We supply teaching and research laboratories that dose one liquid slowly and steadily from a syringe, never to patients. We need a single-syringe infusion pump for the bench.

1. Volume: 1,200 a year.
2. It takes any one syringe from 10 µl to 60 ml, with barrels 6.5 to 30 mm outside. Measured from the front face of the barrel's flange, the plunger's thumb rest stands 120 mm away on a full 60 ml syringe and 12 mm away when it is empty: 108 mm of travel.
3. It pushes with 89 N, at up to 0.212 mm/s.
4. The smallest advance is 0.529 µm, because our customers' dosing tables are written for it.
5. If the power fails, the plunger must not be driven back.
6. Syringes are changed by hand without tools. Meeting the new plunger takes seconds, with the power on or off.
7. The user can set a hard end to the travel, to protect glass syringes.
8. Rate and volume are set and read at the pump, without a computer.
9. Size: at most 260 mm wide, 200 mm deep with the cord unplugged and 165 mm high, with every moving part in any position. Mass: at most 2.5 kg.
10. Supply: 115 V, at most 8 W, through a detachable cord with an IEC C13 connector. Electrical safety to IEC 61010-1.
11. It stands on a dry indoor bench and is wiped with a damp cloth.
12. Factory cost: at most 200 dollars. All tooling together: at most 5,000 dollars. The maker is a small sheet-metal and machining shop, and one person assembles each pump with hand tools.

The designer's answer:

## What 89 N and 0.529 µm ask of the drive

A stepper of 7.5° makes 96 half steps a turn. Behind a 25:1 gearhead that is 2,400, and 2,400 × 0.529 µm = 1.27 mm, the lead of a 1/4-20 screw. Top speed is then 0.212 / 1.27 × 60 = 10 rpm, or 400 half steps a second.

The thread's slope is 1.27 / (π × 5.55) = 0.073. That is less than the lowest friction I expect on oiled metal, 0.10, so the screw holds the plunger without a brake.

| Choice | Taken | Alternative, and why it loses |
|---|---|---|
| Drive | Screw | A rack on a 12 mm pinion moves 37.7 mm a turn. It needs about 740:1 behind the same motor, and a brake. |
| Nut | Half nut with release | With a full nut, a 108 mm return takes 8.5 minutes and needs power. |
| Thread | Buttress, 3° and 30° | A 30° load flank pushes the half nut open with about 75 N (worked below). |
| Motor | Below the screw, on a belt | In line, its 42 mm of body makes a 216 mm mechanism 258 mm long before any coupling or cover, against a limit of 260 mm. |
| Barrel seat | 120° V | A 90° V shallow enough for a 6.5 mm barrel is at most 7.8 mm deep. A 30 mm barrel needs contact 10.6 mm off centre, so it would ride on the edges. |
| Case | Folded steel | A mould for a case this size would take more than the whole tooling budget. |

## A syringe that rides above its screw

The V is 6.6 mm deep. A 6.5 mm barrel still stands 0.4 mm proud, so the clamp reaches it. A 30 mm barrel has its axis 27.6 mm above the screw, and 89 N there makes a couple of 2.46 N m on the pusher.

The pusher runs on two 6 mm stainless rods, level with the screw, through four plastic bushes. The bushes' centres are 15.55 mm apart along the rods, so each end carries 2,460 / 15.55 = 158 N. With friction of 0.1 to 0.2, the nut must give 89 + 2 × 158 × (0.1 to 0.2) = 121 to 152 N. Each bush sees about 79 / (6 × 4.2) = 3 MPa. If one section of each rod took half the couple, it would see 1,230 / 20.8 = 59 MPa.

The thread then needs 152 × 2.8 × (0.073 + 0.15) = 95 N mm. With the guides, bearings and belt I estimate up to 0.14 N m, against the motor's 0.2.

Between the blocks there are 146 mm. Pusher, collar and the collar's 1 mm gap leave 117.9 mm of travel.

## A half nut that lets go only when asked

A bronze plunger lies across the pusher, threaded on its rear side over 56° each way. A spring seats it with 15 N. Pressing the button 1.5 mm clears a thread overlap of 0.75 mm.

The load flank pushes the nut open with tan 3° × 0.85 × 152 = 7 N, less than the spring; the 0.85 allows for the arc. At 30° it would be 75 N.

The same 15 N would bow the screw's 4.6 mm core about 0.2 mm at mid-span. A bronze ring on each side of the nut therefore backs the screw. The nut can follow 0.4 mm as thread and rings wear.

## Closing the thrust inside one block

Pumping pulls the screw away from the barrel. A thrust ball bearing sits in a pocket of the syringe holder, between its wall and the pulley. The barrel's flange pushes the same block the other way, so the syringe's 89 N does not pass through the deck.

The belt has 55 teeth on two 16-tooth pulleys, at 39 mm centres. It carries at most 200 / 5.1 = 39 N. The motor's bracket slides back 5 mm, which shortens the centres by 1.6 mm. The belt then slips over the flangeless motor pulley, and drawing the bracket forward tightens it.

## Clamp and end stop

The clamp's post slides and turns in the holder. A 30 mm barrel needs 25.7 mm of lift, and the post has 28. Its spring pulls with 5 N when down and 11 N when up. A collar on the rear rod sets the end of travel.

## Case, panel and mains

The cover is one sheet, open underneath: a deck for the mechanism and a lower shelf for the panel. The shelf carries four keys and a window; the 16-character display stands on the control board below it.

The inlet holds a two-pole switch and a 100 mA fuse. An isolating transformer gives 10 V. The mains leads are short and sleeved, and the transformer's two are tied together. Earth goes to studs on cover and base, and serrated washers bond the blocks. No wire goes to a moving part. The motor's leads and the keypad's tail plug into the board.

## Pieces and processes at 1,200 a year

| Piece | Material | Process, and what it asks |
|---|---|---|
| Cover, end plates, base | Steel DC01, 1 mm | Laser, roll and brake, weld, powder coat; constant section, open below |
| Motor bracket | Steel DC01, 3 mm | Laser, one bend, zinc |
| Holder, end block, pusher | Aluminium 6061-T6 | Milled, anodised; rod and screw bores in one set-up |
| Half nut, screw guides | Phosphor bronze | Turned; the nut is then threaded across and milled |
| Guide rods, clamp post | Stainless 303 | Turned ends, centreless ground |
| Stop collar | Stainless 303 | Turned, tapped |
| Button, spring sleeve | Brass C360 | Turned |
| Clamp arm | Aluminium 6061-T6 | Laser, reamed, anodised |
| Clamp knob | Acetal | Turned |
| Two springs | Spring steel | Coiled |
| Overlay; window sheet | PET; PC | Embossed and routed; die cut |
| Control board | FR4 | Etched, soldered |

Bought: geared motor, rolled screw with machined ends, belt, pulleys, bushes, thrust bearing, display, key strip, transformer, inlet, cord, feet and fasteners.

## Building it from below

1. Weld and coat the case.
2. Fit spring, half nut, keying screw and button to the pusher. Feed the screw through with the button held in.
3. Join holder, rods, collar, pusher and end block. Slide bearing and pulley onto the screw's end inside the pocket, and clip them.
4. Screw the mechanism to the deck, then hang the motor and tension the belt.
5. Fit clamp, keypad, board, transformer and inlet, wire them, and close the base.

For service, six screws free the base. Two more, and the motor's plug, release the motor with its bracket.

## Verdicts

| Need | Verdict |
|---|---|
| Barrels 6.5 to 30 mm | Not met at 89 N: the V and the clamp's lift take them all, but barrels of 20 and 30 mm tip by the sums below; whether they stay down on a higher holder is to be tested |
| Thumb rest at 12 to 120 mm | Met: the pusher's face reaches 8.6 to 126.5 mm from the holder |
| 89 N | Motor margin 1.4 by estimate; to be tested with a 60 ml syringe |
| 0.212 mm/s; 0.529 µm | The gearing gives both, at 400 half steps a second; the speed, and whether single half steps reach the plunger through friction and play, are to be tested at full thrust |
| No driving back | To be tested with an oiled thread |
| Change by hand | To be tested: 15 to 18 N on the button with no thrust, but an estimated 76 N at worst after a stall, for which a larger button or a lever has to be designed first |
| Hard end of travel | To be tested: a stall puts an estimated 275 N on a collar that should hold 450 N |
| Safe with a blocked line, which the brief doesn't name | Not met: an estimated 140 to 250 N can reach the plunger, and nothing senses or shows it |
| Set and read at the pump | Not shown yet: four keys and a display are there, but the software that turns syringe, rate and volume into half steps isn't in the model and has to be written and tested |
| Size | Met: 229 × 177 × 149 mm, with the clamp raised and swung back |
| Mass | Met: about 2.0 kg without the cord |
| 115 V, detachable cord with C13 | Met by the inlet and the transformer |
| 8 W | 12 V × 0.37 A = 4.4 W after the rectifier; to be tested at the plug |
| IEC 61010-1 | To be tested; the pusher can also pinch a finger with a stall's thrust, so a guard or a thrust limit has to be worked out first |
| Damp cloth | To be tested; surfaces are mostly coated, anodised, stainless, brass or plastic, but nothing is sealed |
| 1,200 a year at 200 dollars; 5,000 dollars of tooling | Not costed; folded case, turned and milled parts, rolled screw and a motor without encoder serve it, but parts, tooling and one person's hours with hand tools have to be priced before release |

These weak spots stay open:

- Under full thrust the button may take 35 to 55 N, and up to 76 N after a stall, because the screw keeps the thrust on. Turning the screw back first would ease it, but not with the power off, so a larger button or a lever has to be designed.
- The nut can land crest on crest and drops in within one pitch, so the line is primed before a run; the instructions must ask for that.
- The screw's narrow crests load the bronze rings to an estimated 60 to 80 MPa; wear is to be tested, and longer rings or wider crests must bring the pressure down if it is too fast.

## A barrel that tips and a line that blocks

- The 60 ml syringe sits high. Its axis is 10.7 mm above the holder's top and 1.4 mm below the pusher's, so flange and thumb rest bear only on their lower parts. The barrel may tilt against a clamp of 10 N: friction aside, 89 × 10.7 = 952 N mm tips it over the far end of the V, and the clamp holds 10 × 36 = 360 N mm. A 20 mm barrel tips too: its axis is 10 / sin 60° − 6.6 = 4.9 mm above the holder's top, and 89 × 4.9 = 436 N mm meets a clamp of about 8 N, or 8 × 36 = 288 N mm. The holder's face under the flange must rise by at least 10.7 mm on both sides of the barrel, clear of the clamp's arm, and reach in far enough to catch the thinner barrel's flange; that takes taller stock. Behind the barrel such a rise stands in the arm's way when the clamp is down and swings round, so the post's place or the arm's swing has to be worked out with it.
- Nothing signals a stall. A blocked line can see an estimated 140 to 250 N on the plunger before the motor stops, and a glass syringe or its tube can burst. The half nut then needs friction in its bore, as well as its spring, to stay shut. Before release the pump must sense the thrust, stop at a limit set for each syringe, show the stall and let the pressure down. Those limits, the room and the added cost have still to be worked out.

The model that follows still has the low holder and the small button, and does not sense the thrust. These hold up release, and so do the missing software and costing.

design.py (build123d, millimetres) builds the pieces and their assembly, and ends with product, the parts list, where each made piece names the folder of its shop programs. Its other words: bodies: what moves as one, the first standing still; joins: how the copies of a body hold; joints: a tree, each at 0 in the pose drawn; after: joints that move first; holds_by: the pair that keeps a setting, or hand, or load; flexible: thin and springy; stops: copies that meet at the end of a range; couples: gears, screws, belts and cables; springs: their two ends; cables: drawn only; order: each copy with the way it comes from, and how far; show: about six seconds of the product at work; in_place: wound, tied or threaded where it sits; yearly: how many are made in a year; spec: the ratings, loads, sizes and flows of such a product; aside: pushed off its place meanwhile; drives: what moves each axis; tools: tool points with their payload. Part 1 of 3:

FILE: design.py
"""Single-syringe infusion pump: 10 ul to 60 ml, 0.529 um a half step, 89 N, 115 V."""

import math

from build123d import *


UP = (Align.CENTER, Align.CENTER, Align.MIN)
CLEAR = {2: 2.4, 3: 3.4, 4: 4.5}  # clearance holes
PITCH = {2: 0.4, 3: 0.5, 4: 0.7}  # metric coarse threads
TAP_DRILL = {3: 2.5, 4: 3.3}
CLINCH_HOLE = {3: 4.2, 4: 5.4}
WASHER_T = {3: 0.5, 4: 0.8}  # ISO 7089
TOOTHED_WASHER = (4.3, 8, 0.5)  # DIN 6798 A: bore, outside, thickness
LEAD_IN = 0.3  # chamfer at the mouth of a bore
DRILL_POINT = 140

# Feet
RUBBER_FOOT_D = 20  # diameter at the product
RUBBER_FOOT_D2 = 17  # diameter at the floor
RUBBER_FOOT_H = 12  # height
RUBBER_FOOT_HOLE = 4.3  # hole for the screw
RUBBER_FOOT_SINK = 9  # recess for the screw's head
RUBBER_FOOT_SEAT = 3.4  # from the product to the face under the screw's head
RUBBER_FOOT_WASHER = 10.6  # washer's outside diameter

# Case. x runs along the lead screw, which lies over y = 0.
CASE_W = 228.6
SHEET = 1
NOSE_R = 15.5
RISER_H = 31.5
CASE_Z = RUBBER_FOOT_H + SHEET
SHELF_Z = CASE_Z + 2 * NOSE_R
DECK_Z = SHELF_Z + RISER_H
NOSE_Y = -100.5  # middle of the half round
RISER_Y = -42.5
REAR_Y = 38.5
BEND_R = 9.5  # outside, at the deck and in the cove
FOLD_R = SHEET  # inside, at lips and flanges
FRONT_LIP_Y, REAR_LIP_Y = -89, 24  # edges of the opening underneath
BASE_SCREWS = [(x, y) for x in (-88, 0, 88) for y in (-94, 30)]
LIP_NOTCH_D = 15  # the clamp's spring goes in through it
BASE_Y = (-100, 37)
BASE_GAP = 0.8  # to the end plates
BASE_SLOT = 1.5  # the front screws follow the rolled lip
BASE_FLANGE_H, BASE_FLANGE_GAP = 10, 1.5
BASE_HALF = CASE_W / 2 - SHEET - BASE_GAP
BASE_FLAT_HALF = BASE_HALF - SHEET - FOLD_R
BASE_FLANGE_Y = (FRONT_LIP_Y + BASE_FLANGE_GAP, REAR_LIP_Y - BASE_FLANGE_GAP)
BASE_CORNER = 3
FEET = [(x, y) for x in (-104, 104) for y in (-87, 18)]
FOOT_NOTCH_D = 11  # in the front lip, round the feet's nuts

# Guide
MECHANISM_L = 215.9
AXIS_H = 11.1  # rods and screw over the deck
AXIS_Z = DECK_Z + AXIS_H
ROD_HOLE = 6
ROD_Y = 17.8
ROD_PLAY, ROD_SEAT_L = 0.04, 10
ROD_D = ROD_HOLE - ROD_PLAY
ROD_DRILL, ROD_DRILL_L = 5.8, 10.6  # room for the reamer's lead
ROD_CHAMFER = 0.4
BLOCK_T = 19.05  # end block and pusher, along x
BLOCK_FRONT = -23.8
TOP_R = 6
END_H = 20
END_X = -MECHANISM_L / 2
ROD_SCREW_X = 4  # set screws, from the end block's left face
ROD_SET_BACK = 0.5
BLOCK_SCREW_Y = 8
BLOCK_THREAD_L, BLOCK_DRILL_L = 10.5, 13

# Holder; x from its left face
HOLDER_L, HOLDER_H, HOLDER_REAR = 50.8, 28, 29
HOLDER_X = MECHANISM_L / 2 - HOLDER_L
V_ANGLE, V_DEPTH = 120, 6.6  # for barrels of 6.5 to 30
V_HALF = V_DEPTH * math.tan(math.radians(V_ANGLE / 2))
HOLDER_SCREWS = [(x, s * y) for x, y in ((4.85, BLOCK_SCREW_Y), (42, 17)) for s in (-1, 1)]
POCKET_X, POCKET_Y, POCKET_H, POCKET_R = (11, 48), (-12, 9.5), 19.4, 3.5  # bearing, pulley and belt slide onto the screw's end inside it
ROD_L = MECHANISM_L - HOLDER_L + ROD_SEAT_L - ROD_SET_BACK
DECK_SCREWS = [(END_X + BLOCK_T / 2, s * BLOCK_SCREW_Y) for s in (-1, 1)] + [(HOLDER_X + x, y) for x, y in HOLDER_SCREWS]

# Bearings of the lead screw
JOURNAL = 4
JOURNAL_PLAY = 0.02
BUSH_OD, BUSH_L, BUSH_SUNK = 8, 8, 1
JOURNAL_CLEAR_D, JOURNAL_CLEAR_L = 4.5, 12
THRUST_OD, THRUST_H, THRUST_BALL, THRUST_BALLS = 9, 4, 1.6, 6  # F4-9M
RACE_H = (THRUST_H - 0.75 * THRUST_BALL) / 2
RACE_R = (JOURNAL + THRUST_OD) / 4

# Belt drive
BELT_PITCH, BELT_W, BELT_TEETH = 2, 6, 55  # GT2
BELT_BACK, BELT_LAND = 0.376, 0.254
BELT_TOOTH = [(0.216, 0.706), (0.481, 0.471), (0.68, 0)]  # half a tooth
PULLEY_TEETH, PULLEY_OD, PULLEY_D = 16, 9.68, 13
PULLEY_FLANGE, PULLEY_FACE, PULLEY_HUB = 1, 7, 6
GROOVE_DEPTH, GROOVE_TOP, GROOVE_BOTTOM, GROOVE_R = 0.75, 1.3, 1.12, 0.5
PULLEY_L = 2 * PULLEY_FLANGE + PULLEY_FACE + PULLEY_HUB
PULLEY_X = HOLDER_X + POCKET_X[0] + THRUST_H
TEETH_X = PULLEY_X + PULLEY_HUB + PULLEY_FLANGE
BELT_X = TEETH_X + PULLEY_FACE / 2
HUB_X = PULLEY_X + PULLEY_HUB / 2
MOTOR_PULLEY_X = TEETH_X - PULLEY_HUB  # it has no flanges, so the belt slips over its end; the screw's pulley guides the belt
BELT_CENTRES = (BELT_TEETH - PULLEY_TEETH) * BELT_PITCH / 2
BELT_LEAN = 22.5  # so that sliding the bracket tightens the belt
BELT_SLOT_X, BELT_SLOT_Y, BELT_SLOT_R = (72, 96), (-16, 4), 3  # belt and set screws are reached through it
SET_SCREW_L, ROD_SCREW_L = 4, 3  # M3

# Lead screw: 1/4-20 buttress, with the flanks of DIN 513; x from the middle of the case
SCREW_D, SCREW_ROOT, LEAD = 6.3, 4.6, 1.27
LOAD_FLANK, BACK_FLANK = 3, 30  # the steep flank faces the holder, so the thrust cannot lift the half nut
CREST = 0.35  # flat, and runs in the screw guides
END_PLAY = 0.3
SHOULDER_X = (END_X + BLOCK_T - END_PLAY, HOLDER_X + BUSH_SUNK - END_PLAY)
NECK_D, NECK_L = 4.8, 2.5
THREAD_X = (SHOULDER_X[0] + NECK_L, SHOULDER_X[1] - NECK_L)
CLIP_X = PULLEY_X + PULLEY_L
SCREW_X = (SHOULDER_X[0] - BUSH_SUNK - BUSH_L, CLIP_X + 2.2)
SCREW_CHAMFER = 0.3
SCREW_FLAT, SCREW_FLAT_L = 0.4, 3.6  # under the pulley's set screw
SCREW_CLIP = (3.2, 7, 0.6)  # DIN 6799: groove, outside, thickness
SCREW_GROOVE_W = 0.7

# Motor: 7.5 degree can-stack stepper with a 25:1 spur gearhead, 2400 half steps a turn
MOTOR_X = 69  # its mounting face
MOTOR_Y = -BELT_CENTRES * math.sin(math.radians(BELT_LEAN))
MOTOR_Z = AXIS_Z - BELT_CENTRES * math.cos(math.radians(BELT_LEAN))
GEARHEAD_D, GEARHEAD_L, GEARHEAD_OFFSET = 37, 20, 7
CAN_D, CAN_L = 35, 22  # its pull-out torque limits the thrust
BOSS_D, BOSS_H = 12, 3.5
MOTOR_SHAFT_D, MOTOR_SHAFT_L, MOTOR_FLAT, MOTOR_FLAT_L, MOTOR_SHAFT_IN = 5, 20, 0.5, 15, 8
MOTOR_SCREW_GAP, MOTOR_THREAD_L = 22, 5
MOTOR_SCREWS = [(a * MOTOR_SCREW_GAP / 2, b * MOTOR_SCREW_GAP / 2) for a in (-1, 1) for b in (-1, 1)]
LEAD_BOX = (12, 6, 10)  # where the leads leave the can
BRACKET_T, BRACKET_Y, BRACKET_FOOT, BRACKET_H = 3, (-30.5, 23.5), 38, 47
BRACKET_WAIST = (13, 11)  # the corner of the cut-out that clears the clamp's spring
BRACKET_BACK, BRACKET_FORTH = 5, 1  # it slides back to take the belt, and forward to tighten it
BRACKET_WINDOW_X, BRACKET_NOTCH, BRACKET_CORNER = 23, 11, 3
BOSS_HOLE = 12.3
BRACKET_TOP = DECK_Z - SHEET
BRACKET_SLIDE = BRACKET_BACK + BRACKET_FORTH
BRACKET_SLOTS = [(x - MOTOR_X, y + (BRACKET_FORTH - BRACKET_BACK) / 2) for x, y in DECK_SCREWS[-2:]]
BRACKET_HOLES = [((MOTOR_Y, MOTOR_Z - BRACKET_TOP), BOSS_HOLE)] + [((MOTOR_Y + a, MOTOR_Z - GEARHEAD_OFFSET + b - BRACKET_TOP), CLEAR[3]) for a, b in MOTOR_SCREWS]

# Pusher; its origin lies on the screw's axis
PUSHER_X = 6.5 * LEAD
PUSHER_Y, PUSHER_H, PUSHER_GAP = (-27.4, 23.4), 38.1, 2
PUSHER_Z = (PUSHER_GAP - AXIS_H, PUSHER_GAP - AXIS_H + PUSHER_H)
SLIDE_SEAT_D, SLIDE_L, SLIDE_CHAMFER = 7, 4.5, 0.2  # dry-running plastic bushes
SLIDE_BORE = ROD_HOLE + 0.04  # as pressed in, the middle of E10
SLIDE_FLANGE_D, SLIDE_FLANGE_T = 11, 0.5
GUIDE_BORE, GUIDE_SEAT_D, GUIDE_L, GUIDE_PRESS, GUIDE_CHAMFER = 6.5, 8.5, 3.8, 0.03, 0.2  # a bronze ring on each side of the half nut backs the screw; both sit in one bore
GUIDE_RIM_D, GUIDE_RIM_T, GUIDE_RECESS_D = 9.4, 0.8, 10  # it is pressed in up to its rim, which lies flush
NUT_BORE, NUT_PLAY = 11, 0.05
NUT_TRAVEL = 1.5
NUT_FOLLOW = 0.4  # the spring seats the nut on the screw, and it can follow so far as thread and guides wear
BUTTON_WELL_D, BUTTON_WELL_L = 13, 2  # its floor ends the button's travel
NUT_Y = (PUSHER_Y[0] + BUTTON_WELL_L - NUT_TRAVEL, 6.4)
NUT_MINOR, NUT_MAJOR, NUT_BACKLASH = 4.8, 6.5, 0.04
NUT_RELIEF_D = 6.1  # beyond it the back flank is cut steep, and clears the screw's crest
NUT_OPENING_Y, NUT_OPENING_H, NUT_OPENING_R = (-5, 1.75), 7.5, 1.7  # leaves 56 degrees of thread each way on the rear side
NUT_SLOT_W = 6.6  # the front rod passes through
NUT_SLOT_L, NUT_SLOT_SHIFT = NUT_TRAVEL + NUT_FOLLOW, (NUT_FOLLOW - NUT_TRAVEL) / 2  # between the centres of that slot, and of the keyway
NUT_CHAMFER = 0.4
KEYING_L, KEYING_Y, KEYING_PLAY = 5, -9, 0.1  # the screw that keeps the half nut in and from turning
DOG_D, DOG_L = 2, 1.5  # its point, ISO 4028
KEYWAY_Z = PUSHER_Z[0] + KEYING_L + 0.5
NUT_SEAT_Y = 13.2  # the floor of the bore, on which the spring stands
NUT_SPRING = {"wire": 0.8, "outer": 10.3, "active_coils": 3, "free_length": 16.3, "fitted_length": round(NUT_SEAT_Y - NUT_Y[1], 2)}  # 15 N, and 18 N with the button in
BUTTON_D, BUTTON_L, BUTTON_CHAMFER = 12.7, 9, 0.8
NUT_STUD_L, BUTTON_THREAD_L, BUTTON_DRILL_L = 5.5, 6.6, 7.7  # M4
RELIEF_D, RELIEF_W = 3, 1.5  # behind an M4 stud
STUD_CHAMFER = 0.5

# Stop collar
COLLAR_D, COLLAR_L, COLLAR_GAP, COLLAR_CHAMFER = 12.7, 7.1, 1, 0.4
COLLAR_SCREW, COLLAR_SCREW_L = 4, 4
COLLAR_X = HOLDER_X - COLLAR_GAP - COLLAR_L / 2
PUSHER_HALF = BLOCK_T / 2 + SLIDE_FLANGE_T
STROKE = (END_X + BLOCK_T + PUSHER_HALF - PUSHER_X, COLLAR_X - COLLAR_L / 2 - PUSHER_HALF - PUSHER_X)

# Syringe clamp
POST_X, POST_Y = 14.8, 23.8  # on the holder
POST_HOLE, POST_PLAY = 8, 0.05
POST_DECK_HOLE = 9.2
POST_STUD_L, POST_CHAMFER = 7.5, 0.5
SPIGOT_D, SPIGOT_L, SPIGOT_PRESS = 6, 2.8, 0.03  # the arm is pressed on, so the post stays up without its knob
ARM_W, ARM_T, ARM_BACK, ARM_REACH, ARM_R = 20, 3, 6.5, 36.5, 3
ARM_HOLE_D, ARM_HOLE_Y = 13, 25.4
KNOB_D, KNOB_HEAD, KNOB_STEM_D, KNOB_H, KNOB_R, KNOB_CROWN = 15.5, 4, 10.5, 13.3, 0.8, 0.7
INSERT_D, INSERT_L, KNOB_DRILL_L = 5, 8, 9  # brass, M4
LIFT = 28  # clears a 60 ml barrel
SLEEVE_D, SLEEVE_BORE, SLEEVE_L, SLEEVE_FLANGE_D, SLEEVE_FLANGE_T, SLEEVE_CHAMFER = 9.6, 8.2, 16, 12, 1.5, 0.2  # ends the lift
CLAMP_SPRING = {"wire": 0.7, "outer": 11.4, "active_coils": 10, "free_length": 70, "fitted_length": SLEEVE_L + LIFT}  # 5 to 11 N
SHIM_D, SHIM_T = 14, 0.5
POST_CLIP = (6, 12, 0.7)  # DIN 6799: groove, outside, thickness
POST_GROOVE_W, POST_TAIL = 0.8, 2
SEAT_Z = DECK_Z - SHEET - SLEEVE_FLANGE_T - SLEEVE_L - LIFT  # where the spring stands
POST_GROOVE_Z = SEAT_Z - SHIM_T - DECK_Z - HOLDER_H  # from the post's shoulder
POST_L = POST_GROOVE_W + POST_TAIL - POST_GROOVE_Z

# Keypad; x from the middle of the case
PANEL_Y = -76.5
OVERLAY_L, OVERLAY_W, OVERLAY_R = 176, 25.4, 4.5
OVERLAY_T = 0.254  # 10 mil keypad film, thin enough for a finger to bend
WINDOW_X, WINDOW_L, WINDOW_W, WINDOW_R = -46.6, 63.5, 12.7, 2
WINDOW_MARGIN = 0.75  # the cover's opening lies behind the overlay's
KEY_SIZE, KEY_R, KEY_PITCH, KEY_FIRST = 12.7, 2.5, 17.8, 18
KEYS_X = [KEY_FIRST + k * KEY_PITCH for k in range(4)]
STRIP_X, STRIP_L, STRIP_W, STRIP_T, STRIP_GAP = 36.5, 90, 17, 0.5, 0.3  # membrane switches
DOME_D, DOME_H = 9, 0.5
KEY_H = DOME_H  # each embossed key lies on its dome
TAIL_X, TAIL_SLOT = -3.5, (9, 3)  # the bare tail goes through
TAIL_WAYS, TAIL_PITCH, TAIL_T = 5, 1, 0.3

# Display: 16 x 1 module, 80 x 36
LCD_W, LCD_H, LCD_HOLE, LCD_HOLES_APART = 80, 36, 2.5, (75, 31)
BEZEL_W, BEZEL_H, BEZEL_FRONT, BEZEL_T, BEZEL_PAD = 71.3, 24.3, 7.6, 0.5, 0.2
VIEW_W, VIEW_H = 64.5, 14
CELL_W, CELL_H, CELL_PITCH, LCD_PINS = 3.1, 6.6, 3.8, 16
LCD_PIN_1 = (-32, 15.5)
PIN_PITCH, PIN_W, PIN_HOLE, PIN_BAR_H, PIN_IN, PIN_TAIL, SOCKET_H = 2.54, 0.64, 1, 2.5, 6, 3, 8.5
LCD_SPACER_L = PIN_BAR_H + SOCKET_H
LCD_SCREWS = [(WINDOW_X + a * LCD_HOLES_APART[0] / 2, PANEL_Y + b * LCD_HOLES_APART[1] / 2) for a in (-1, 1) for b in (-1, 1)]
LCD_PIN_ROW = [(WINDOW_X + LCD_PIN_1[0] + k * PIN_PITCH, PANEL_Y + LCD_PIN_1[1]) for k in range(LCD_PINS)]

# Control board; x and y as in the case
BOARD_X, BOARD_Y, BOARD_T, BOARD_R = (-98, 30), (-97, -43), 1.6, 2
BOARD_SCREWS = [(x, y) for x in (-93, 24) for y in (-62, -83)]
BOARD_HOLE, SPACER_HOLE = 3.2, 2.2
STANDOFF_L, STUD_FLANGE_H = 20, 1
BOARD_TOP = SHELF_Z - SHEET - STUD_FLANGE_H - STANDOFF_L
XH_PITCH, XH_SIDE, XH_H, XH_BODY, XH_WALL = 2.5, 2.45, 6.1, (2.2, 9.2), 0.7  # JST XH, side entry
XH_PLUG_OUT, PLUG_GRIP = 2, 0.04  # a plug stands out of its socket, and sits tight in it
SOCKET_Y = BOARD_Y[1] - XH_BODY[1]
SOCKETS = {"Supply": (2, -68), "Motor": (6, 14)}  # ways and middle
ZIF_Y, ZIF_W, ZIF_BODY, ZIF_H = -51, 10.9, (-0.8, 3.7), 2.55  # TE 84953-5, for the keypad's tail
ZIF_SLIDER_W, ZIF_SLIDER_T, ZIF_PIN_L, ZIF_MOUTH_Z, ZIF_MOUTH_L = 12.9, 0.9, 1.6, 1.2, 3.5

# Mains
INLET_X, INLET_Z = -75, 36
INLET_CUT, INLET_CUT_R, INLET_FLANGE, INLET_BEHIND = (27.5, 47.5), 2, (31, 51.5, 3), 24  # IEC 60320 C14 with fuse and switch
INLET_MOUTH = [(-12.3, -8.3), (12.3, -8.3), (12.3, 3.3), (7.3, 8.3), (-7.3, 8.3), (-12.3, 3.3)]
INLET_MOUTH_Y, INLET_DEEP, INLET_FUSE_Y, INLET_SWITCH_Y, ROCKER_TILT = -13.5, 16.5, 0.3, 14, 9
INLET_PINS = {"live": (-7, INLET_MOUTH_Y - 2), "neutral": (7, INLET_MOUTH_Y - 2), "earth": (0, INLET_MOUTH_Y + 2)}
SWITCH_TABS = [(x, INLET_SWITCH_Y + y) for x in (-4, 4) for y in (-3.5, 3.5)]
LIVE_POLE, NEUTRAL_POLE = (SWITCH_TABS[1], SWITCH_TABS[3]), (SWITCH_TABS[2], SWITCH_TABS[0])  # in and out; a pole's tabs lie along the way that the rocker tips
TAB_W, TAB_T, TAB_L = 4.8, 0.8, 8
TABS = [*INLET_PINS.values(), *SWITCH_TABS]
RECEPTACLE, RECEPTACLE_D, RECEPTACLE_L, RECEPTACLE_GAP = (3.6, 6.6, 9), 3.4, 18, 0.5
CORD_D, CONNECTOR_L, BEND_RELIEF_L, PLUG_L, PLUG_W = 7.8, 26, 20, 26, 26  # SJT 18/3
PLUG_AT = (226, -132)
TRANSFORMER_AT, TRANSFORMER_HOLES, TRANSFORMER_L = (-16, -3), 60, 70  # EI 48
CORE, FRAME_T, FRAME_HOLE, BOBBIN = (48, 16, 40), 1.2, 4.8, (31, 34, 23)
TRANSFORMER_STUDS = [(TRANSFORMER_AT[0] + s * TRANSFORMER_HOLES / 2, TRANSFORMER_AT[1]) for s in (-1, 1)]
TRANSFORMER_STUD_L = 8  # it hangs under the deck, beside the switch
MAINS_LEAD_D, LEAD_RUN_Y = 2.6, -15.5  # a mains lead in its sleeve, and where the leads run along the case
TIE_W, TIE_T, TIE_HEAD = 2.5, 1, (5, 4.7, 3.6)
BASE_HOLES = [(at, CLEAR[3]) for at in BASE_SCREWS[1::2]] + [(at, CLINCH_HOLE[4]) for at in FEET]
EARTH_AT, BASE_EARTH_AT = (-68, -16), (-84, -28)
EARTH_STUD_L, EARTH_NUT_H, LOCK_WASHER_T = 16, 3.2, 0.9
EARTH_SEAT = STUD_FLANGE_H + EARTH_NUT_H  # the first ring lies on a nut
RING_TERMINAL_HOLE = 4.3  # hole in the ring
RING_TERMINAL_B = 8  # ring's outer diameter
RING_TERMINAL_T = 0.75  # ring thickness
RING_TERMINAL_F = 7  # from the stud's axis to the sleeve
RING_TERMINAL_H = 10  # sleeve length
RING_TERMINAL_BARREL = 3.3  # barrel's outer diameter; its bore is BARREL - 2 T
RING_TERMINAL_BARRELL = 4.8  # barrel length
RING_TERMINAL_SLEEVE = 4.3  # sleeve diameter before crimping
RING_END = RING_TERMINAL_F + RING_TERMINAL_H
EARTH_STACK = RING_TERMINAL_T + LOCK_WASHER_T + EARTH_NUT_H  # each ring has a nut of its own


def along_x(x=0, y=0, z=0):
    return Plane((x, y, z), x_dir=(0, 1, 0), z_dir=(1, 0, 0))


def along_y(x=0, y=0, z=0):
    return Plane((x, y, z), x_dir=(0, 0, 1), z_dir=(0, 1, 0))


def facing(at, way):
    return Plane(at, z_dir=way)


def bore(d, depth, lead_in=0.0, point=False):
    """A hole from z = 0 along +z, with its lead-in and the cone of its drill."""
    r = d / 2
    tip = r / math.tan(math.radians(DRILL_POINT / 2)) if point else 0
    mouth = [(r + lead_in, 0), (r, lead_in)] if lead_in else [(r, 0)]
    with BuildPart(mode=Mode.PRIVATE) as hole:
        with BuildSketch(Plane.XZ):
            Polygon((0, 0), *mouth, (r, depth), (0, depth + tip), align=None)
        revolve(axis=Axis.Z)
    return hole.part


def tapped(m, thread_l, drill_l):
    """A blind tapped hole from z = 0 along +z."""
    with BuildPart(mode=Mode.PRIVATE) as hole:
        add(bore(m, thread_l))
        add(bore(TAP_DRILL[m], drill_l, point=True))
    return hole.part


def case_outline(inset):
    """The case from its end, so far inside its skin; sketch x is the case's y."""
    with BuildSketch(mode=Mode.PRIVATE) as outline:
        with BuildLine():
            Polyline((NOSE_Y, CASE_Z + inset), (REAR_Y - inset, CASE_Z + inset), (REAR_Y - inset, DECK_Z - inset), (RISER_Y + inset, DECK_Z - inset), (RISER_Y + inset, SHELF_Z - inset), (NOSE_Y, SHELF_Z - inset))
            ThreePointArc((NOSE_Y, SHELF_Z - inset), (NOSE_Y - NOSE_R + inset, CASE_Z + NOSE_R), (NOSE_Y, CASE_Z + inset))
        make_face()
        for corner, r in (((REAR_Y, CASE_Z), FOLD_R + SHEET - inset), ((REAR_Y, DECK_Z), BEND_R - inset), ((RISER_Y, DECK_Z), BEND_R - inset), ((RISER_Y, SHELF_Z), BEND_R - SHEET + inset)):
            fillet(outline.vertices().sort_by_distance((*corner, 0))[0], r)
    return outline.sketch


def make_cover():
    with BuildPart() as cover:
        with BuildSketch(Plane.YZ):
            add(case_outline(0))
            add(case_outline(SHEET), mode=Mode.SUBTRACT)
            with Locations(((FRONT_LIP_Y + REAR_LIP_Y) / 2, CASE_Z)):
                Rectangle(REAR_LIP_Y - FRONT_LIP_Y, 4 * SHEET, mode=Mode.SUBTRACT)
        extrude(amount=CASE_W / 2, both=True)
        with BuildSketch(Plane.XY.offset(DECK_Z)):
            with Locations(*DECK_SCREWS):
                Circle(CLEAR[4] / 2)
            with Locations((HOLDER_X + POST_X, POST_Y)):
                Circle(POST_DECK_HOLE / 2)
            with Locations((sum(BELT_SLOT_X) / 2, sum(BELT_SLOT_Y) / 2)):
                RectangleRounded(BELT_SLOT_X[1] - BELT_SLOT_X[0], BELT_SLOT_Y[1] - BELT_SLOT_Y[0], BELT_SLOT_R)
        extrude(amount=-SHEET, mode=Mode.SUBTRACT)
        with BuildSketch(Plane.XY.offset(SHELF_Z)):
            with Locations((WINDOW_X, PANEL_Y)):
                RectangleRounded(WINDOW_L + 2 * WINDOW_MARGIN, WINDOW_W + 2 * WINDOW_MARGIN, WINDOW_R)
            with Locations((TAIL_X, PANEL_Y)):
                SlotOverall(*TAIL_SLOT)
        extrude(amount=-SHEET, mode=Mode.SUBTRACT)
        with BuildSketch(along_y(INLET_X, REAR_Y, INLET_Z)):
            RectangleRounded(*INLET_CUT, INLET_CUT_R)
        extrude(amount=-SHEET, mode=Mode.SUBTRACT)
        with BuildSketch(Plane.XY.offset(CASE_Z)):
            with Locations(*BASE_SCREWS):
                Circle(CLINCH_HOLE[3] / 2)
            with Locations((HOLDER_X + POST_X, POST_Y)):
                Circle(LIP_NOTCH_D / 2)
            with Locations(*FEET[::2]):
                Circle(FOOT_NOTCH_D / 2)
        extrude(amount=SHEET, mode=Mode.SUBTRACT)
    return cover.part


def make_end_plate():
    with BuildPart() as plate:
        with BuildSketch(Plane.YZ):
            add(case_outline(SHEET))
        extrude(amount=SHEET)
    return plate.part


def make_base():
    with BuildPart() as base:
        with BuildSketch(Plane.XZ.offset(-BASE_FLANGE_Y[0])) as channel:
            with Locations((0, BASE_FLANGE_H)):
                RectangleRounded(2 * BASE_HALF, 2 * BASE_FLANGE_H, FOLD_R + SHEET)
                RectangleRounded(2 * (BASE_HALF - SHEET), 2 * (BASE_FLANGE_H - SHEET), FOLD_R, mode=Mode.SUBTRACT)
            Rectangle(CASE_W, 2 * BASE_FLANGE_H, mode=Mode.INTERSECT)
        extrude(amount=BASE_FLANGE_Y[0] - BASE_FLANGE_Y[1])
        with BuildSketch():
            with Locations((0, sum(BASE_Y) / 2)):
                RectangleRounded(2 * BASE_FLAT_HALF, BASE_Y[1] - BASE_Y[0], BASE_CORNER)
        extrude(amount=SHEET)
        for at, d in BASE_HOLES:
            with Locations(at):
                Hole(d / 2)
        with BuildSketch():
            with Locations(*BASE_SCREWS[::2]):
                SlotCenterToCenter(BASE_SLOT, CLEAR[3], rotation=90)
        extrude(amount=SHEET, mode=Mode.SUBTRACT)
    return base.part


def make_motor_bracket():
    """Its origin lies where the motor's face meets the underside of the deck."""
    with BuildPart() as bracket:
        with BuildSketch(Plane.XZ.offset(-BRACKET_Y[0])) as angle:
            Polygon((0, 0), (0, -BRACKET_H), (BRACKET_T, -BRACKET_H), (BRACKET_T, -BRACKET_T), (BRACKET_FOOT, -BRACKET_T), (BRACKET_FOOT, 0), align=None)
            fillet(angle.vertices().sort_by_distance((0, 0, 0))[0], 2 * BRACKET_T)
            fillet(angle.vertices().sort_by_distance((BRACKET_T, -BRACKET_T, 0))[0], BRACKET_T)
        extrude(amount=BRACKET_Y[0] - BRACKET_Y[1])
        with Locations((BRACKET_WAIST[0], BRACKET_WAIST[1], 0)):
            Box(BRACKET_FOOT, BRACKET_FOOT, BRACKET_H, align=(Align.MAX, Align.MIN, Align.MAX), mode=Mode.SUBTRACT)
        with Locations((0, sum(BELT_SLOT_Y) / 2, 0)):  # the belt's window runs through the bend
            Box(2 * BRACKET_WINDOW_X, BELT_SLOT_Y[1] - BELT_SLOT_Y[0], 2 * BRACKET_NOTCH, mode=Mode.SUBTRACT)
        foot_corners = bracket.edges().filter_by(Axis.Z).filter_by(lambda edge: edge.center().X > 2 * BRACKET_T)
        leg_corners = bracket.edges().filter_by(Axis.X).filter_by(lambda edge: edge.center().Z < -2 * BRACKET_T)
        fillet(foot_corners + leg_corners, BRACKET_CORNER)
        with BuildSketch():
            with Locations(*BRACKET_SLOTS):
                SlotCenterToCenter(BRACKET_SLIDE, CLEAR[4], rotation=90)
        extrude(amount=-BRACKET_T, mode=Mode.SUBTRACT)
        with BuildSketch(Plane.YZ):
            for at, d in BRACKET_HOLES:
                with Locations(at):
                    Circle(d / 2)
        extrude(amount=BRACKET_T, mode=Mode.SUBTRACT)
    return bracket.part


def make_end_block():
    """Its origin lies under its left face."""
    with BuildPart() as block:
        Box(BLOCK_T, -2 * BLOCK_FRONT, END_H, align=(Align.MIN, Align.CENTER, Align.MIN))
        fillet(block.edges().filter_by(Axis.X).group_by(Axis.Z)[-1], TOP_R)
        with Locations(*[facing((BLOCK_T, s * ROD_Y, AXIS_H), (-1, 0, 0)) for s in (-1, 1)]):
            add(bore(ROD_HOLE, BLOCK_T, LEAD_IN), mode=Mode.SUBTRACT)
        with Locations(facing((BLOCK_T, 0, AXIS_H), (-1, 0, 0))):
            add(bore(BUSH_OD, BUSH_SUNK + BUSH_L, LEAD_IN), mode=Mode.SUBTRACT)
            add(bore(JOURNAL_CLEAR_D, JOURNAL_CLEAR_L, point=True), mode=Mode.SUBTRACT)
        with Locations(*[(BLOCK_T / 2, s * BLOCK_SCREW_Y) for s in (-1, 1)]):
            add(tapped(4, BLOCK_THREAD_L, BLOCK_DRILL_L), mode=Mode.SUBTRACT)
        with Locations(*[facing((ROD_SCREW_X, s * ROD_Y, AXIS_H), (0, s, 0)) for s in (-1, 1)]):
            add(bore(3, -BLOCK_FRONT - ROD_Y), mode=Mode.SUBTRACT)
    return block.part


def make_holder():
    """Its origin lies under its left face, on which the barrel's flange bears."""
    with BuildPart() as holder:
        with BuildSketch(Plane.YZ) as profile:
            Polygon((BLOCK_FRONT, 0), (HOLDER_REAR, 0), (HOLDER_REAR, HOLDER_H), (V_HALF, HOLDER_H), (0, HOLDER_H - V_DEPTH), (-V_HALF, HOLDER_H), (BLOCK_FRONT, HOLDER_H), align=None)
            fillet(profile.vertices().sort_by_distance((BLOCK_FRONT, HOLDER_H, 0))[0], TOP_R)
        extrude(amount=HOLDER_L)
        with BuildSketch():
            with Locations((sum(POCKET_X) / 2, sum(POCKET_Y) / 2)):
                RectangleRounded(POCKET_X[1] - POCKET_X[0], POCKET_Y[1] - POCKET_Y[0], POCKET_R)
        extrude(amount=POCKET_H, mode=Mode.SUBTRACT)
        with Locations(*[along_x(0, s * ROD_Y, AXIS_H) for s in (-1, 1)]):
            add(bore(ROD_HOLE, ROD_SEAT_L, LEAD_IN), mode=Mode.SUBTRACT)
            add(bore(ROD_DRILL, ROD_DRILL_L, point=True), mode=Mode.SUBTRACT)
        with Locations(along_x(0, 0, AXIS_H)):
            add(bore(BUSH_OD, BUSH_SUNK + BUSH_L, LEAD_IN), mode=Mode.SUBTRACT)
            add(bore(JOURNAL_CLEAR_D, JOURNAL_CLEAR_L), mode=Mode.SUBTRACT)
        with Locations(facing((POST_X, POST_Y, HOLDER_H), (0, 0, -1))):
            add(bore(POST_HOLE, HOLDER_H, LEAD_IN), mode=Mode.SUBTRACT)
        with Locations(*HOLDER_SCREWS):
            add(tapped(4, BLOCK_THREAD_L, BLOCK_DRILL_L), mode=Mode.SUBTRACT)
    return holder.part


def make_pusher():
    with BuildPart() as pusher:
        with Locations((0, sum(PUSHER_Y) / 2, PUSHER_Z[0])):
            Box(BLOCK_T, PUSHER_Y[1] - PUSHER_Y[0], PUSHER_H, align=UP)
        fillet(pusher.edges().filter_by(Axis.X).group_by(Axis.Z)[-1], TOP_R)
        for side in (-1, 1):
            with Locations(*[facing((side * BLOCK_T / 2, s * ROD_Y, 0), (-side, 0, 0)) for s in (-1, 1)]):
                add(bore(SLIDE_SEAT_D, BLOCK_T, LEAD_IN), mode=Mode.SUBTRACT)
            with Locations(facing((side * BLOCK_T / 2, 0, 0), (-side, 0, 0))):
                add(bore(GUIDE_RECESS_D, GUIDE_RIM_T), mode=Mode.SUBTRACT)
        with Locations(along_x(-BLOCK_T / 2)):
            add(bore(GUIDE_SEAT_D, BLOCK_T), mode=Mode.SUBTRACT)
        with Locations(along_y(0, PUSHER_Y[0])):
            add(bore(BUTTON_WELL_D, BUTTON_WELL_L, LEAD_IN), mode=Mode.SUBTRACT)
            add(bore(NUT_BORE, NUT_SEAT_Y - PUSHER_Y[0]), mode=Mode.SUBTRACT)
        with Locations((0, KEYING_Y, PUSHER_Z[0])):
            add(bore(3, -PUSHER_Z[0]), mode=Mode.SUBTRACT)
    return pusher.part


def make_screw_guide():
    """Its rim stands on z = 0."""
    with BuildPart() as guide:
        Cylinder((GUIDE_SEAT_D + GUIDE_PRESS) / 2, GUIDE_L, align=UP)
        chamfer(guide.edges().group_by(Axis.Z)[-1], LEAD_IN)
        Cylinder(GUIDE_RIM_D / 2, GUIDE_RIM_T, align=UP)
        Hole(GUIDE_BORE / 2)
        chamfer(guide.edges().filter_by(GeomType.CIRCLE).group_by(SortBy.RADIUS)[0], GUIDE_CHAMFER)
    return guide.part


def make_guide_rod():
    with BuildPart() as rod:
        Cylinder(ROD_D / 2, ROD_L, align=UP)
        chamfer(rod.edges().filter_by(GeomType.CIRCLE), ROD_CHAMFER)
    return rod.part


def flanks(d, play=0.0):
    """Where the thread's back flank and its load flank lie at that diameter, from the middle of its crest."""
    half, depth = (CREST + play) / 2, (SCREW_D - d) / 2
    return -half - depth * math.tan(math.radians(BACK_FLANK)), half + depth * math.tan(math.radians(LOAD_FLANK))


def nut_root():
    """Where the root of the half nut's groove begins and ends."""
    return flanks(NUT_RELIEF_D, NUT_BACKLASH)[0] + (NUT_MAJOR - NUT_RELIEF_D) / 2 * math.tan(math.radians(LOAD_FLANK)), flanks(NUT_MAJOR, NUT_BACKLASH)[1]


def thread_turn(minor, top, play=0.0):
    """One right-handed turn of the buttress thread about z, from +x; its load flank faces +z. top: its corners (diameter, z), from the back flank on."""
    foot = minor - 0.1
    with BuildPart(mode=Mode.PRIVATE) as ridge:
        with BuildSketch(Plane.XZ):
            Polygon(*[(d / 2, z) for d, z in top], *[(foot / 2, z) for z in flanks(foot, play)[::-1]], align=None)
        sweep(path=Edge.make_helix(LEAD, LEAD, foot / 2), is_frenet=True)
    return ridge.part


def stud_outline(length, z=0):
    """Half of an M4 stud that stands at that height, from its root to its tip."""
    return [(r, z + h) for r, h in ((RELIEF_D / 2, 0), (RELIEF_D / 2, RELIEF_W), (2, RELIEF_W), (2, length - STUD_CHAMFER), (2 - STUD_CHAMFER, length), (0, length))]


def make_half_nut():
    """A plunger along y; its origin lies on the screw's axis."""
    groove = thread_turn(NUT_MINOR, [(NUT_RELIEF_D, flanks(NUT_RELIEF_D, NUT_BACKLASH)[0]), *[(NUT_MAJOR, z) for z in nut_root()]], NUT_BACKLASH)
    turns = math.ceil(NUT_BORE / 2 / LEAD)
    with BuildPart() as nut:
        with BuildSketch(along_y(0, NUT_Y[0])):
            Circle((NUT_BORE - NUT_PLAY) / 2)
        extrude(amount=NUT_Y[1] - NUT_Y[0])
        chamfer(nut.edges().filter_by(GeomType.CIRCLE), NUT_CHAMFER)
        with BuildSketch():  # the button's stud
            Polygon((0, NUT_Y[0]), *[(r, NUT_Y[0] - h) for r, h in stud_outline(NUT_STUD_L)][::-1], align=None)
        revolve(axis=Axis.Y)
        with BuildSketch(Plane.YZ):
            Circle(NUT_MINOR / 2)
            with Locations((sum(NUT_OPENING_Y) / 2, 0)):
                RectangleRounded(NUT_OPENING_Y[1] - NUT_OPENING_Y[0], NUT_OPENING_H, NUT_OPENING_R)
            with Locations((NUT_SLOT_SHIFT - ROD_Y, 0)):
                SlotCenterToCenter(NUT_SLOT_L, NUT_SLOT_W)
        extrude(amount=NUT_BORE, both=True, mode=Mode.SUBTRACT)
        with Locations(*[Location((k * LEAD, 0, 0), (0, 90, 0)) for k in range(-turns - 1, turns + 1)]):
            add(groove, mode=Mode.SUBTRACT)
        with BuildSketch(Plane.XY.offset(KEYWAY_Z)):
            with Locations((0, KEYING_Y + NUT_SLOT_SHIFT)):
                SlotCenterToCenter(NUT_SLOT_L, DOG_D + KEYING_PLAY, rotation=90)
        extrude(amount=-NUT_BORE, mode=Mode.SUBTRACT)
    return nut.part


def make_release_button():
    """Its back lies on z = 0, its face toward -z."""
    r = BUTTON_D / 2
    with BuildPart() as button:
        with BuildSketch(Plane.XZ):
            Polygon((0, -BUTTON_L), (r - BUTTON_CHAMFER, -BUTTON_L), (r, BUTTON_CHAMFER - BUTTON_L), (r, -LEAD_IN), (r - LEAD_IN, 0), (0, 0), align=None)
        revolve(axis=Axis.Z)
        with Locations(facing((0, 0, 0), (0, 0, -1))):
            add(bore(4, BUTTON_THREAD_L, LEAD_IN), mode=Mode.SUBTRACT)
            add(bore(TAP_DRILL[4], BUTTON_DRILL_L), mode=Mode.SUBTRACT)
    return button.part


def make_stop_collar():
    with BuildPart() as collar:
        Cylinder(COLLAR_D / 2, COLLAR_L)
        chamfer(collar.edges().filter_by(GeomType.CIRCLE), COLLAR_CHAMFER)
        with Locations(facing((0, 0, COLLAR_L / 2), (0, 0, -1))):
            add(bore(ROD_HOLE, COLLAR_L, LEAD_IN), mode=Mode.SUBTRACT)
        with Locations(along_x()):
            add(bore(COLLAR_SCREW, COLLAR_D), mode=Mode.SUBTRACT)
    return collar.part


def make_clamp_post():
    """Its origin lies on the shoulder that carries the arm."""
    r, spigot = (POST_HOLE - POST_PLAY) / 2, (SPIGOT_D + SPIGOT_PRESS) / 2
    with BuildPart() as post:
        with BuildSketch(Plane.XZ):
            Polygon((0, -POST_L), (r - POST_CHAMFER, -POST_L), (r, POST_CHAMFER - POST_L), (r, -LEAD_IN), (r - LEAD_IN, 0), (spigot, 0), (spigot, SPIGOT_L - LEAD_IN), (spigot - LEAD_IN, SPIGOT_L), *stud_outline(POST_STUD_L, SPIGOT_L), align=None)
            with Locations((POST_CLIP[0] / 2, POST_GROOVE_Z)):
                Rectangle(r, POST_GROOVE_W, align=(Align.MIN, Align.MAX), mode=Mode.SUBTRACT)
        revolve(axis=Axis.Z)
    return post.part


def make_clamp_arm():
    with BuildPart() as arm:
        with BuildSketch():
            with Locations((0, (ARM_BACK - ARM_REACH) / 2)):
                RectangleRounded(ARM_W, ARM_BACK + ARM_REACH, ARM_R)
            with Locations((0, -ARM_HOLE_Y)):
                Circle(ARM_HOLE_D / 2, mode=Mode.SUBTRACT)
        extrude(amount=ARM_T)
        add(bore(SPIGOT_D, ARM_T, LEAD_IN), mode=Mode.SUBTRACT)
    return arm.part


def knob_profile():
    """Half of the knob's section, with its domed top; sketch y is its axis."""
    with BuildSketch(mode=Mode.PRIVATE) as profile:
        with BuildLine():
            Polyline((0, KNOB_H + KNOB_CROWN), (0, 0), (KNOB_STEM_D / 2, 0), (KNOB_STEM_D / 2, KNOB_H - KNOB_HEAD), (KNOB_D / 2, KNOB_H - KNOB_HEAD), (KNOB_D / 2, KNOB_H))
            TangentArc((0, KNOB_H + KNOB_CROWN), (KNOB_D / 2, KNOB_H), tangent=(1, 0))
        make_face()
        fillet(profile.vertices().filter_by(lambda v: v.X > KNOB_R and v.Y > KNOB_R), KNOB_R)
    return profile.sketch


def make_clamp_knob():
    with BuildPart() as knob:
        with BuildSketch(Plane.XZ):
            add(knob_profile())
        revolve(axis=Axis.Z)
        add(bore(INSERT_D, KNOB_DRILL_L, LEAD_IN, point=True), mode=Mode.SUBTRACT)
    return knob.part


def make_spring_sleeve():
    """Its flange stands on z = 0."""
    with BuildPart() as sleeve:
        Cylinder(SLEEVE_FLANGE_D / 2, SLEEVE_FLANGE_T, align=UP)
        Cylinder(SLEEVE_D / 2, SLEEVE_FLANGE_T + SLEEVE_L, align=UP)
        chamfer(sleeve.edges().filter_by(GeomType.CIRCLE).group_by(Axis.Z)[-1], SLEEVE_CHAMFER)
        Hole(SLEEVE_BORE / 2)
    return sleeve.part


def ring(bore_d, outside_d, height):
    with BuildPart() as part:
        Cylinder(outside_d / 2, height, align=UP)
        Hole(bore_d / 2)
    return part.part


def make_nut_spring():
    """The room that its coils take, as fitted."""
    return ring(NUT_SPRING["outer"] - 2 * NUT_SPRING["wire"], NUT_SPRING["outer"], NUT_SPRING["fitted_length"])


def make_clamp_spring():
    """The room that its coils take, as fitted."""
    return ring(CLAMP_SPRING["outer"] - 2 * CLAMP_SPRING["wire"], CLAMP_SPRING["outer"], CLAMP_SPRING["fitted_length"])


def make_overlay():
    with BuildPart() as overlay:
        with BuildSketch():
            RectangleRounded(OVERLAY_L, OVERLAY_W, OVERLAY_R)
            with Locations((WINDOW_X, 0)):
                RectangleRounded(WINDOW_L, WINDOW_W, WINDOW_R, mode=Mode.SUBTRACT)
        extrude(amount=OVERLAY_T)
        for z, mode in ((OVERLAY_T, Mode.ADD), (0, Mode.SUBTRACT)):  # the keys are embossed
            with BuildSketch(Plane.XY.offset(z)):
                with Locations(*[(x, 0) for x in KEYS_X]):
                    RectangleRounded(KEY_SIZE, KEY_SIZE, KEY_R)
            extrude(amount=KEY_H, taper=45, mode=mode)
    return overlay.part


def make_window_sheet():
    """Clear film that covers the display and frames the switches."""
    with BuildPart() as sheet:
        with BuildSketch():
            RectangleRounded(OVERLAY_L, OVERLAY_W, OVERLAY_R)
            with Locations((STRIP_X, 0)):
                RectangleRounded(STRIP_L + 2 * STRIP_GAP, STRIP_W + 2 * STRIP_GAP, WINDOW_R, mode=Mode.SUBTRACT)
        extrude(amount=STRIP_T)
    return sheet.part


def socket_pins(ways, middle=0.0):
    return [middle + (k - (ways - 1) / 2) * XH_PITCH for k in range(ways)]


def make_control_board():
    with BuildPart() as board:
        with BuildSketch():
            with Locations((sum(BOARD_X) / 2, sum(BOARD_Y) / 2)):
                RectangleRounded(BOARD_X[1] - BOARD_X[0], BOARD_Y[1] - BOARD_Y[0], BOARD_R)
            with Locations(*BOARD_SCREWS):
                Circle(BOARD_HOLE / 2, mode=Mode.SUBTRACT)
            with Locations(*LCD_SCREWS):
                Circle(SPACER_HOLE / 2, mode=Mode.SUBTRACT)
            with Locations(*LCD_PIN_ROW, *[(x, SOCKET_Y) for socket in SOCKETS.values() for x in socket_pins(*socket)]):
                Circle(PIN_HOLE / 2, mode=Mode.SUBTRACT)
        extrude(amount=BOARD_T)
    return board.part


# Bought parts


def make_pan_screw(m, length):
    head_d, head_h = {2: (4, 1.6), 3: (5.6, 2.4), 4: (8, 3.1)}[m]  # ISO 7045
    with BuildPart() as screw:
        Cylinder(head_d / 2, head_h, align=UP)
        fillet(screw.edges().group_by(Axis.Z)[-1], head_h / 2)
        with Locations((0, 0, -length)):
            Cylinder(m / 2, length, align=UP)
        chamfer(screw.edges().group_by(Axis.Z)[0], 0.7 * PITCH[m])
        with BuildSketch(Plane.XY.offset(head_h)):
            Rectangle(m, m / 5)
            Rectangle(m / 5, m)
        extrude(amount=-head_h / 2, mode=Mode.SUBTRACT)
    return screw.part


def make_set_screw(m, length):
    with BuildPart() as screw:
        with Locations((0, 0, -length)):
            Cylinder(m / 2, length, align=UP)
        chamfer(screw.edges().group_by(Axis.Z)[0], 0.12 * m)
        with BuildSketch():
            RegularPolygon(m / 4, 6, major_radius=False)
        extrude(amount=-0.4 * m, mode=Mode.SUBTRACT)
    return screw.part


def make_knob_insert():
    with BuildPart() as insert:
        with Locations((0, 0, -INSERT_L)):
            Cylinder(INSERT_D / 2, INSERT_L, align=UP)
        Hole(2)
    return insert.part


def make_toothed_washer():
    hole, outside, thickness = TOOTHED_WASHER
    with BuildPart() as washer:
        with BuildSketch():
            Circle(outside / 2)
            Circle(hole / 2, mode=Mode.SUBTRACT)
            with PolarLocations(outside / 2, 11):
                Rectangle(2, 0.3, mode=Mode.SUBTRACT)
        extrude(amount=thickness)
    return washer.part


def make_cable_tie():
    """It is drawn round two mains leads that run along z, side by side on y."""
    with BuildPart() as tie:
        with BuildSketch():
            SlotCenterToCenter(MAINS_LEAD_D, MAINS_LEAD_D + 2 * TIE_T, rotation=90)
            SlotCenterToCenter(MAINS_LEAD_D, MAINS_LEAD_D, rotation=90, mode=Mode.SUBTRACT)
        extrude(amount=TIE_W / 2, both=True)
        with Locations((-(MAINS_LEAD_D + TIE_HEAD[2]) / 2, 0)):
            Box(TIE_HEAD[2], TIE_HEAD[0], TIE_HEAD[1])
            Box(TIE_HEAD[2], 2 * TIE_T, TIE_W + 0.6, mode=Mode.SUBTRACT)  # the slot for the tail
            Box(TIE_HEAD[2], TIE_T, TIE_W)  # the tail, cut flush
    return tie.part


def make_hexagon(m, across_flats, length):
    with BuildPart() as hexagon:
        with BuildSketch():
            RegularPolygon(across_flats / 2, 6, major_radius=False, rotation=30)
            Circle(m / 2, mode=Mode.SUBTRACT)
        extrude(amount=length)
    return hexagon.part


def make_clinch_nut(m):
    body_d, body_h = {3: (6.3, 1.5), 4: (7.9, 2)}[m]
    with BuildPart() as nut:
        Cylinder(body_d / 2, body_h, align=UP)
        with Locations((0, 0, -0.9)):
            Cylinder(CLINCH_HOLE[m] / 2, 0.9, align=UP)
        Hole(m / 2)
    return nut.part


def make_lock_nut():
    with BuildPart() as nut:
        add(make_hexagon(3, 5.5, 2.4))  # ISO 10511 M3
        Cylinder(2.6, 4, align=UP)
        fillet(nut.edges().group_by(Axis.Z)[-1], 0.4)
        Hole(1.5)
    return nut.part


def make_weld_stud(m, length):
    with BuildPart() as stud:
        Cylinder(m / 2 + 0.75, STUD_FLANGE_H, align=UP)  # ISO 13918 PT
        chamfer(stud.edges().group_by(Axis.Z)[-1], 0.25)
        Cylinder(m / 2, length, align=UP)
        chamfer(stud.edges().group_by(Axis.Z)[-1], 0.6 * PITCH[m])
    return stud.part


def make_e_clip(groove, outside, thickness):
    """It opens toward +x."""
    with BuildPart() as clip:
        with BuildSketch():
            Circle(outside / 2)
            Circle(groove / 2, mode=Mode.SUBTRACT)
            Rectangle(outside, 0.85 * groove, align=(Align.MIN, Align.CENTER), mode=Mode.SUBTRACT)
        extrude(amount=thickness)
    return clip.part


def make_keying_screw():
    """Its socket lies on z = 0, its point toward +z."""
    with BuildPart() as screw:
        Cylinder(1.5, KEYING_L - DOG_L, align=UP)
        chamfer(screw.edges().group_by(Axis.Z)[-1], 0.36)
        Cylinder(DOG_D / 2, KEYING_L, align=UP)
        with BuildSketch():
            RegularPolygon(0.75, 6, major_radius=False)
        extrude(amount=1.2, mode=Mode.SUBTRACT)
    return screw.part

def make_lead_screw():
    """Rolled stock with turned ends. Its z is the case's x; the flat faces its +x."""
    journal, ridge = (JOURNAL - JOURNAL_PLAY) / 2, thread_turn(SCREW_ROOT, [(SCREW_D, z) for z in flanks(SCREW_D)])
    with BuildPart() as screw:
        with Locations((0, 0, SCREW_X[0])):
            Cylinder(SCREW_ROOT / 2, SCREW_X[1] - SCREW_X[0], align=UP)
        with Locations(*[(0, 0, (k + 0.5) * LEAD) for k in range(math.floor(THREAD_X[0] / LEAD) - 1, math.ceil(THREAD_X[1] / LEAD) + 1)]):
            add(ridge)
        with BuildSketch(Plane.XZ) as blank:  # the thread's ends are chamfered
            with Locations((0, THREAD_X[0])):
                Rectangle(NECK_D / 2 + LEAD, THREAD_X[1] - THREAD_X[0], align=Align.MIN)
            chamfer(blank.vertices().group_by(Axis.X)[-1], LEAD)
        revolve(axis=Axis.Z, mode=Mode.INTERSECT)
        with Locations((0, 0, SHOULDER_X[0]), (0, 0, THREAD_X[1])):
            Cylinder(NECK_D / 2, NECK_L, align=UP)
        with BuildSketch(Plane.XZ) as core:
            with Locations((0, SCREW_X[0])):
                Rectangle(journal, SCREW_X[1] - SCREW_X[0], align=Align.MIN)
            chamfer(core.vertices().group_by(Axis.X)[-1], SCREW_CHAMFER)
            with Locations((SCREW_CLIP[0] / 2, CLIP_X)):
                Rectangle(journal, SCREW_GROOVE_W, align=Align.MIN, mode=Mode.SUBTRACT)
        revolve(axis=Axis.Z)
        with Locations((JOURNAL / 2 - SCREW_FLAT, 0, HUB_X)):
            Box(JOURNAL, JOURNAL, SCREW_FLAT_L, align=(Align.MIN, Align.CENTER, Align.CENTER), mode=Mode.SUBTRACT)
    return screw.part


def make_screw_bush():
    with BuildPart() as bush:
        add(ring(JOURNAL, BUSH_OD, BUSH_L))
        chamfer(bush.edges().filter_by(GeomType.CIRCLE), 0.2)
    return bush.part


def make_pusher_bush():
    """The underside of its flange lies on z = 0; the body goes down."""
    with BuildPart() as bush:
        with Locations((0, 0, SLIDE_FLANGE_T - SLIDE_L)):
            Cylinder(SLIDE_SEAT_D / 2, SLIDE_L, align=UP)
        chamfer(bush.edges().group_by(Axis.Z)[0], SLIDE_CHAMFER)
        Cylinder(SLIDE_FLANGE_D / 2, SLIDE_FLANGE_T, align=UP)
        with Locations(facing((0, 0, SLIDE_FLANGE_T), (0, 0, -1))):
            add(bore(SLIDE_BORE, SLIDE_L, LEAD_IN), mode=Mode.SUBTRACT)
    return bush.part


def make_thrust_race(bore_d):
    with BuildPart() as race:
        add(ring(bore_d, THRUST_OD, RACE_H))
        with Locations((0, 0, THRUST_H / 2 + 0.02)):
            Torus(RACE_R, 0.52 * THRUST_BALL, mode=Mode.SUBTRACT)
    return race.part


def make_thrust_balls():
    with BuildPart() as balls:
        with Locations((0, 0, THRUST_H / 2)):
            Cylinder(THRUST_OD / 2 - 0.1, THRUST_BALL / 3)
            Cylinder(JOURNAL / 2 + 0.1, THRUST_BALL, mode=Mode.SUBTRACT)
            with PolarLocations(RACE_R, THRUST_BALLS):
                Sphere(THRUST_BALL / 2)
    return balls.part


def make_pulley(bore_d, flange):
    """Its hub stands on z = 0; the set screws lie along +x and +y. Without flanges its teeth run to its end."""
    with BuildSketch() as groove:
        Polygon((0.3, GROOVE_TOP / 2), (-GROOVE_DEPTH, GROOVE_BOTTOM / 2), (-GROOVE_DEPTH, -GROOVE_BOTTOM / 2), (0.3, -GROOVE_TOP / 2), align=None)
        fillet(groove.vertices().sort_by(Axis.X)[:2], GROOVE_R)
    with BuildPart() as pulley:
        Cylinder(PULLEY_D / 2, PULLEY_HUB + flange, align=UP)
        with BuildSketch(Plane.XY.offset(PULLEY_HUB + flange)):
            Circle(PULLEY_OD / 2)
            with PolarLocations(PULLEY_OD / 2, PULLEY_TEETH):
                add(groove.sketch, mode=Mode.SUBTRACT)
        extrude(amount=PULLEY_FACE + PULLEY_FLANGE - flange)
        if flange:
            with Locations((0, 0, PULLEY_L - flange)):
                Cylinder(PULLEY_D / 2, flange, align=UP)
        with Locations(facing((0, 0, 0), (0, 0, 1))):
            add(bore(bore_d, PULLEY_L, LEAD_IN), mode=Mode.SUBTRACT)
        with Locations(along_x(0, 0, PULLEY_HUB / 2), along_y(0, 0, PULLEY_HUB / 2)):
            add(bore(3, PULLEY_D), mode=Mode.SUBTRACT)
    return pulley.part


def make_timing_belt():
    """The motor's pulley lies at the origin, the screw's along +x."""
    r = PULLEY_TEETH * BELT_PITCH / (2 * math.pi)

    def on_loop(s, h):
        side, s = divmod(s, BELT_TEETH * BELT_PITCH / 2)
        turn = max(s - BELT_CENTRES, 0) / r
        x, y = min(s, BELT_CENTRES) + (r + h) * math.sin(turn), (r + h) * math.cos(turn)
        return (BELT_CENTRES - x, -y) if side else (x, y)

    tooth = [(-u, depth) for u, depth in BELT_TOOTH[::-1]] + BELT_TOOTH
    with BuildPart() as belt:
        with BuildSketch():
            with Locations((BELT_CENTRES / 2, 0)):
                SlotCenterToCenter(BELT_CENTRES, 2 * (r + BELT_BACK))
            Polygon(*[on_loop((k + 0.5) * BELT_PITCH + u, -BELT_LAND - depth) for k in range(BELT_TEETH) for u, depth in tooth][::-1], align=None, mode=Mode.SUBTRACT)
        extrude(amount=BELT_W / 2, both=True)
    return belt.part


def make_motor():
    """Its shaft points along +z from the mounting face; the can's middle lies toward -y."""
    with BuildPart() as motor:
        with Locations((0, -GEARHEAD_OFFSET, -GEARHEAD_L - CAN_L)):
            Cylinder(CAN_D / 2, CAN_L, align=UP)
            fillet(motor.edges().filter_by(GeomType.CIRCLE), 1)
        with Locations((0, -GEARHEAD_OFFSET, -GEARHEAD_L)):
            Cylinder(GEARHEAD_D / 2, GEARHEAD_L, align=UP)
        with Locations((0, -GEARHEAD_OFFSET - CAN_D / 2, -GEARHEAD_L - CAN_L / 2)):
            Box(*LEAD_BOX)
        Cylinder(BOSS_D / 2, BOSS_H, align=UP)
        with Locations((0, 0, -MOTOR_SHAFT_IN)):
            Cylinder(MOTOR_SHAFT_D / 2 + 0.02, MOTOR_SHAFT_L, align=UP, mode=Mode.SUBTRACT)
        with Locations(*[(a, b - GEARHEAD_OFFSET, -MOTOR_THREAD_L) for a, b in MOTOR_SCREWS]):
            Cylinder(1.5, MOTOR_THREAD_L, align=UP, mode=Mode.SUBTRACT)
    return motor.part


def make_motor_shaft():
    with BuildPart() as shaft:
        with Locations((0, 0, -MOTOR_SHAFT_IN)):
            Cylinder(MOTOR_SHAFT_D / 2, MOTOR_SHAFT_IN + MOTOR_SHAFT_L, align=UP)
        chamfer(shaft.edges().group_by(Axis.Z)[-1], LEAD_IN)
        with Locations((MOTOR_SHAFT_D / 2 - MOTOR_FLAT, 0, MOTOR_SHAFT_L - MOTOR_FLAT_L)):
            Box(MOTOR_SHAFT_D, MOTOR_SHAFT_D, MOTOR_FLAT_L, align=(Align.MIN, Align.CENTER, Align.MIN), mode=Mode.SUBTRACT)
    return shaft.part


def make_key_strip():
    with BuildPart() as strip:
        with BuildSketch():
            with Locations((STRIP_X, 0)):
                RectangleRounded(STRIP_L, STRIP_W, WINDOW_R)
        extrude(amount=STRIP_T)
        with Locations(*[(x, 0, STRIP_T) for x in KEYS_X]):  # snap domes
            Cone(DOME_D / 2, DOME_D / 6, DOME_H, align=UP)
    return strip.part


def make_display_board():
    """Its front lies on z = 0."""
    with BuildPart() as board:
        with BuildSketch():
            Rectangle(LCD_W, LCD_H)
            with GridLocations(*LCD_HOLES_APART, 2, 2):
                Circle(LCD_HOLE / 2, mode=Mode.SUBTRACT)
            with Locations(*[(x - WINDOW_X, y - PANEL_Y) for x, y in LCD_PIN_ROW]):
                Circle(PIN_HOLE / 2, mode=Mode.SUBTRACT)
        extrude(amount=-BOARD_T)
        with BuildSketch(Plane.XY.offset(-BOARD_T)):
            with GridLocations(0.4 * LCD_W, 0, 2, 1):
                Circle(8)  # its chips, under epoxy
        extrude(amount=-2, taper=45)
    return board.part


def make_display_bezel():
    with BuildPart() as bezel:
        Box(BEZEL_W, BEZEL_H, BEZEL_FRONT, align=UP)
        Box(BEZEL_W - 2 * BEZEL_T, BEZEL_H - 2 * BEZEL_T, BEZEL_FRONT - BEZEL_T, align=UP, mode=Mode.SUBTRACT)
        Box(VIEW_W, VIEW_H, BEZEL_FRONT, align=UP, mode=Mode.SUBTRACT)
    return bezel.part
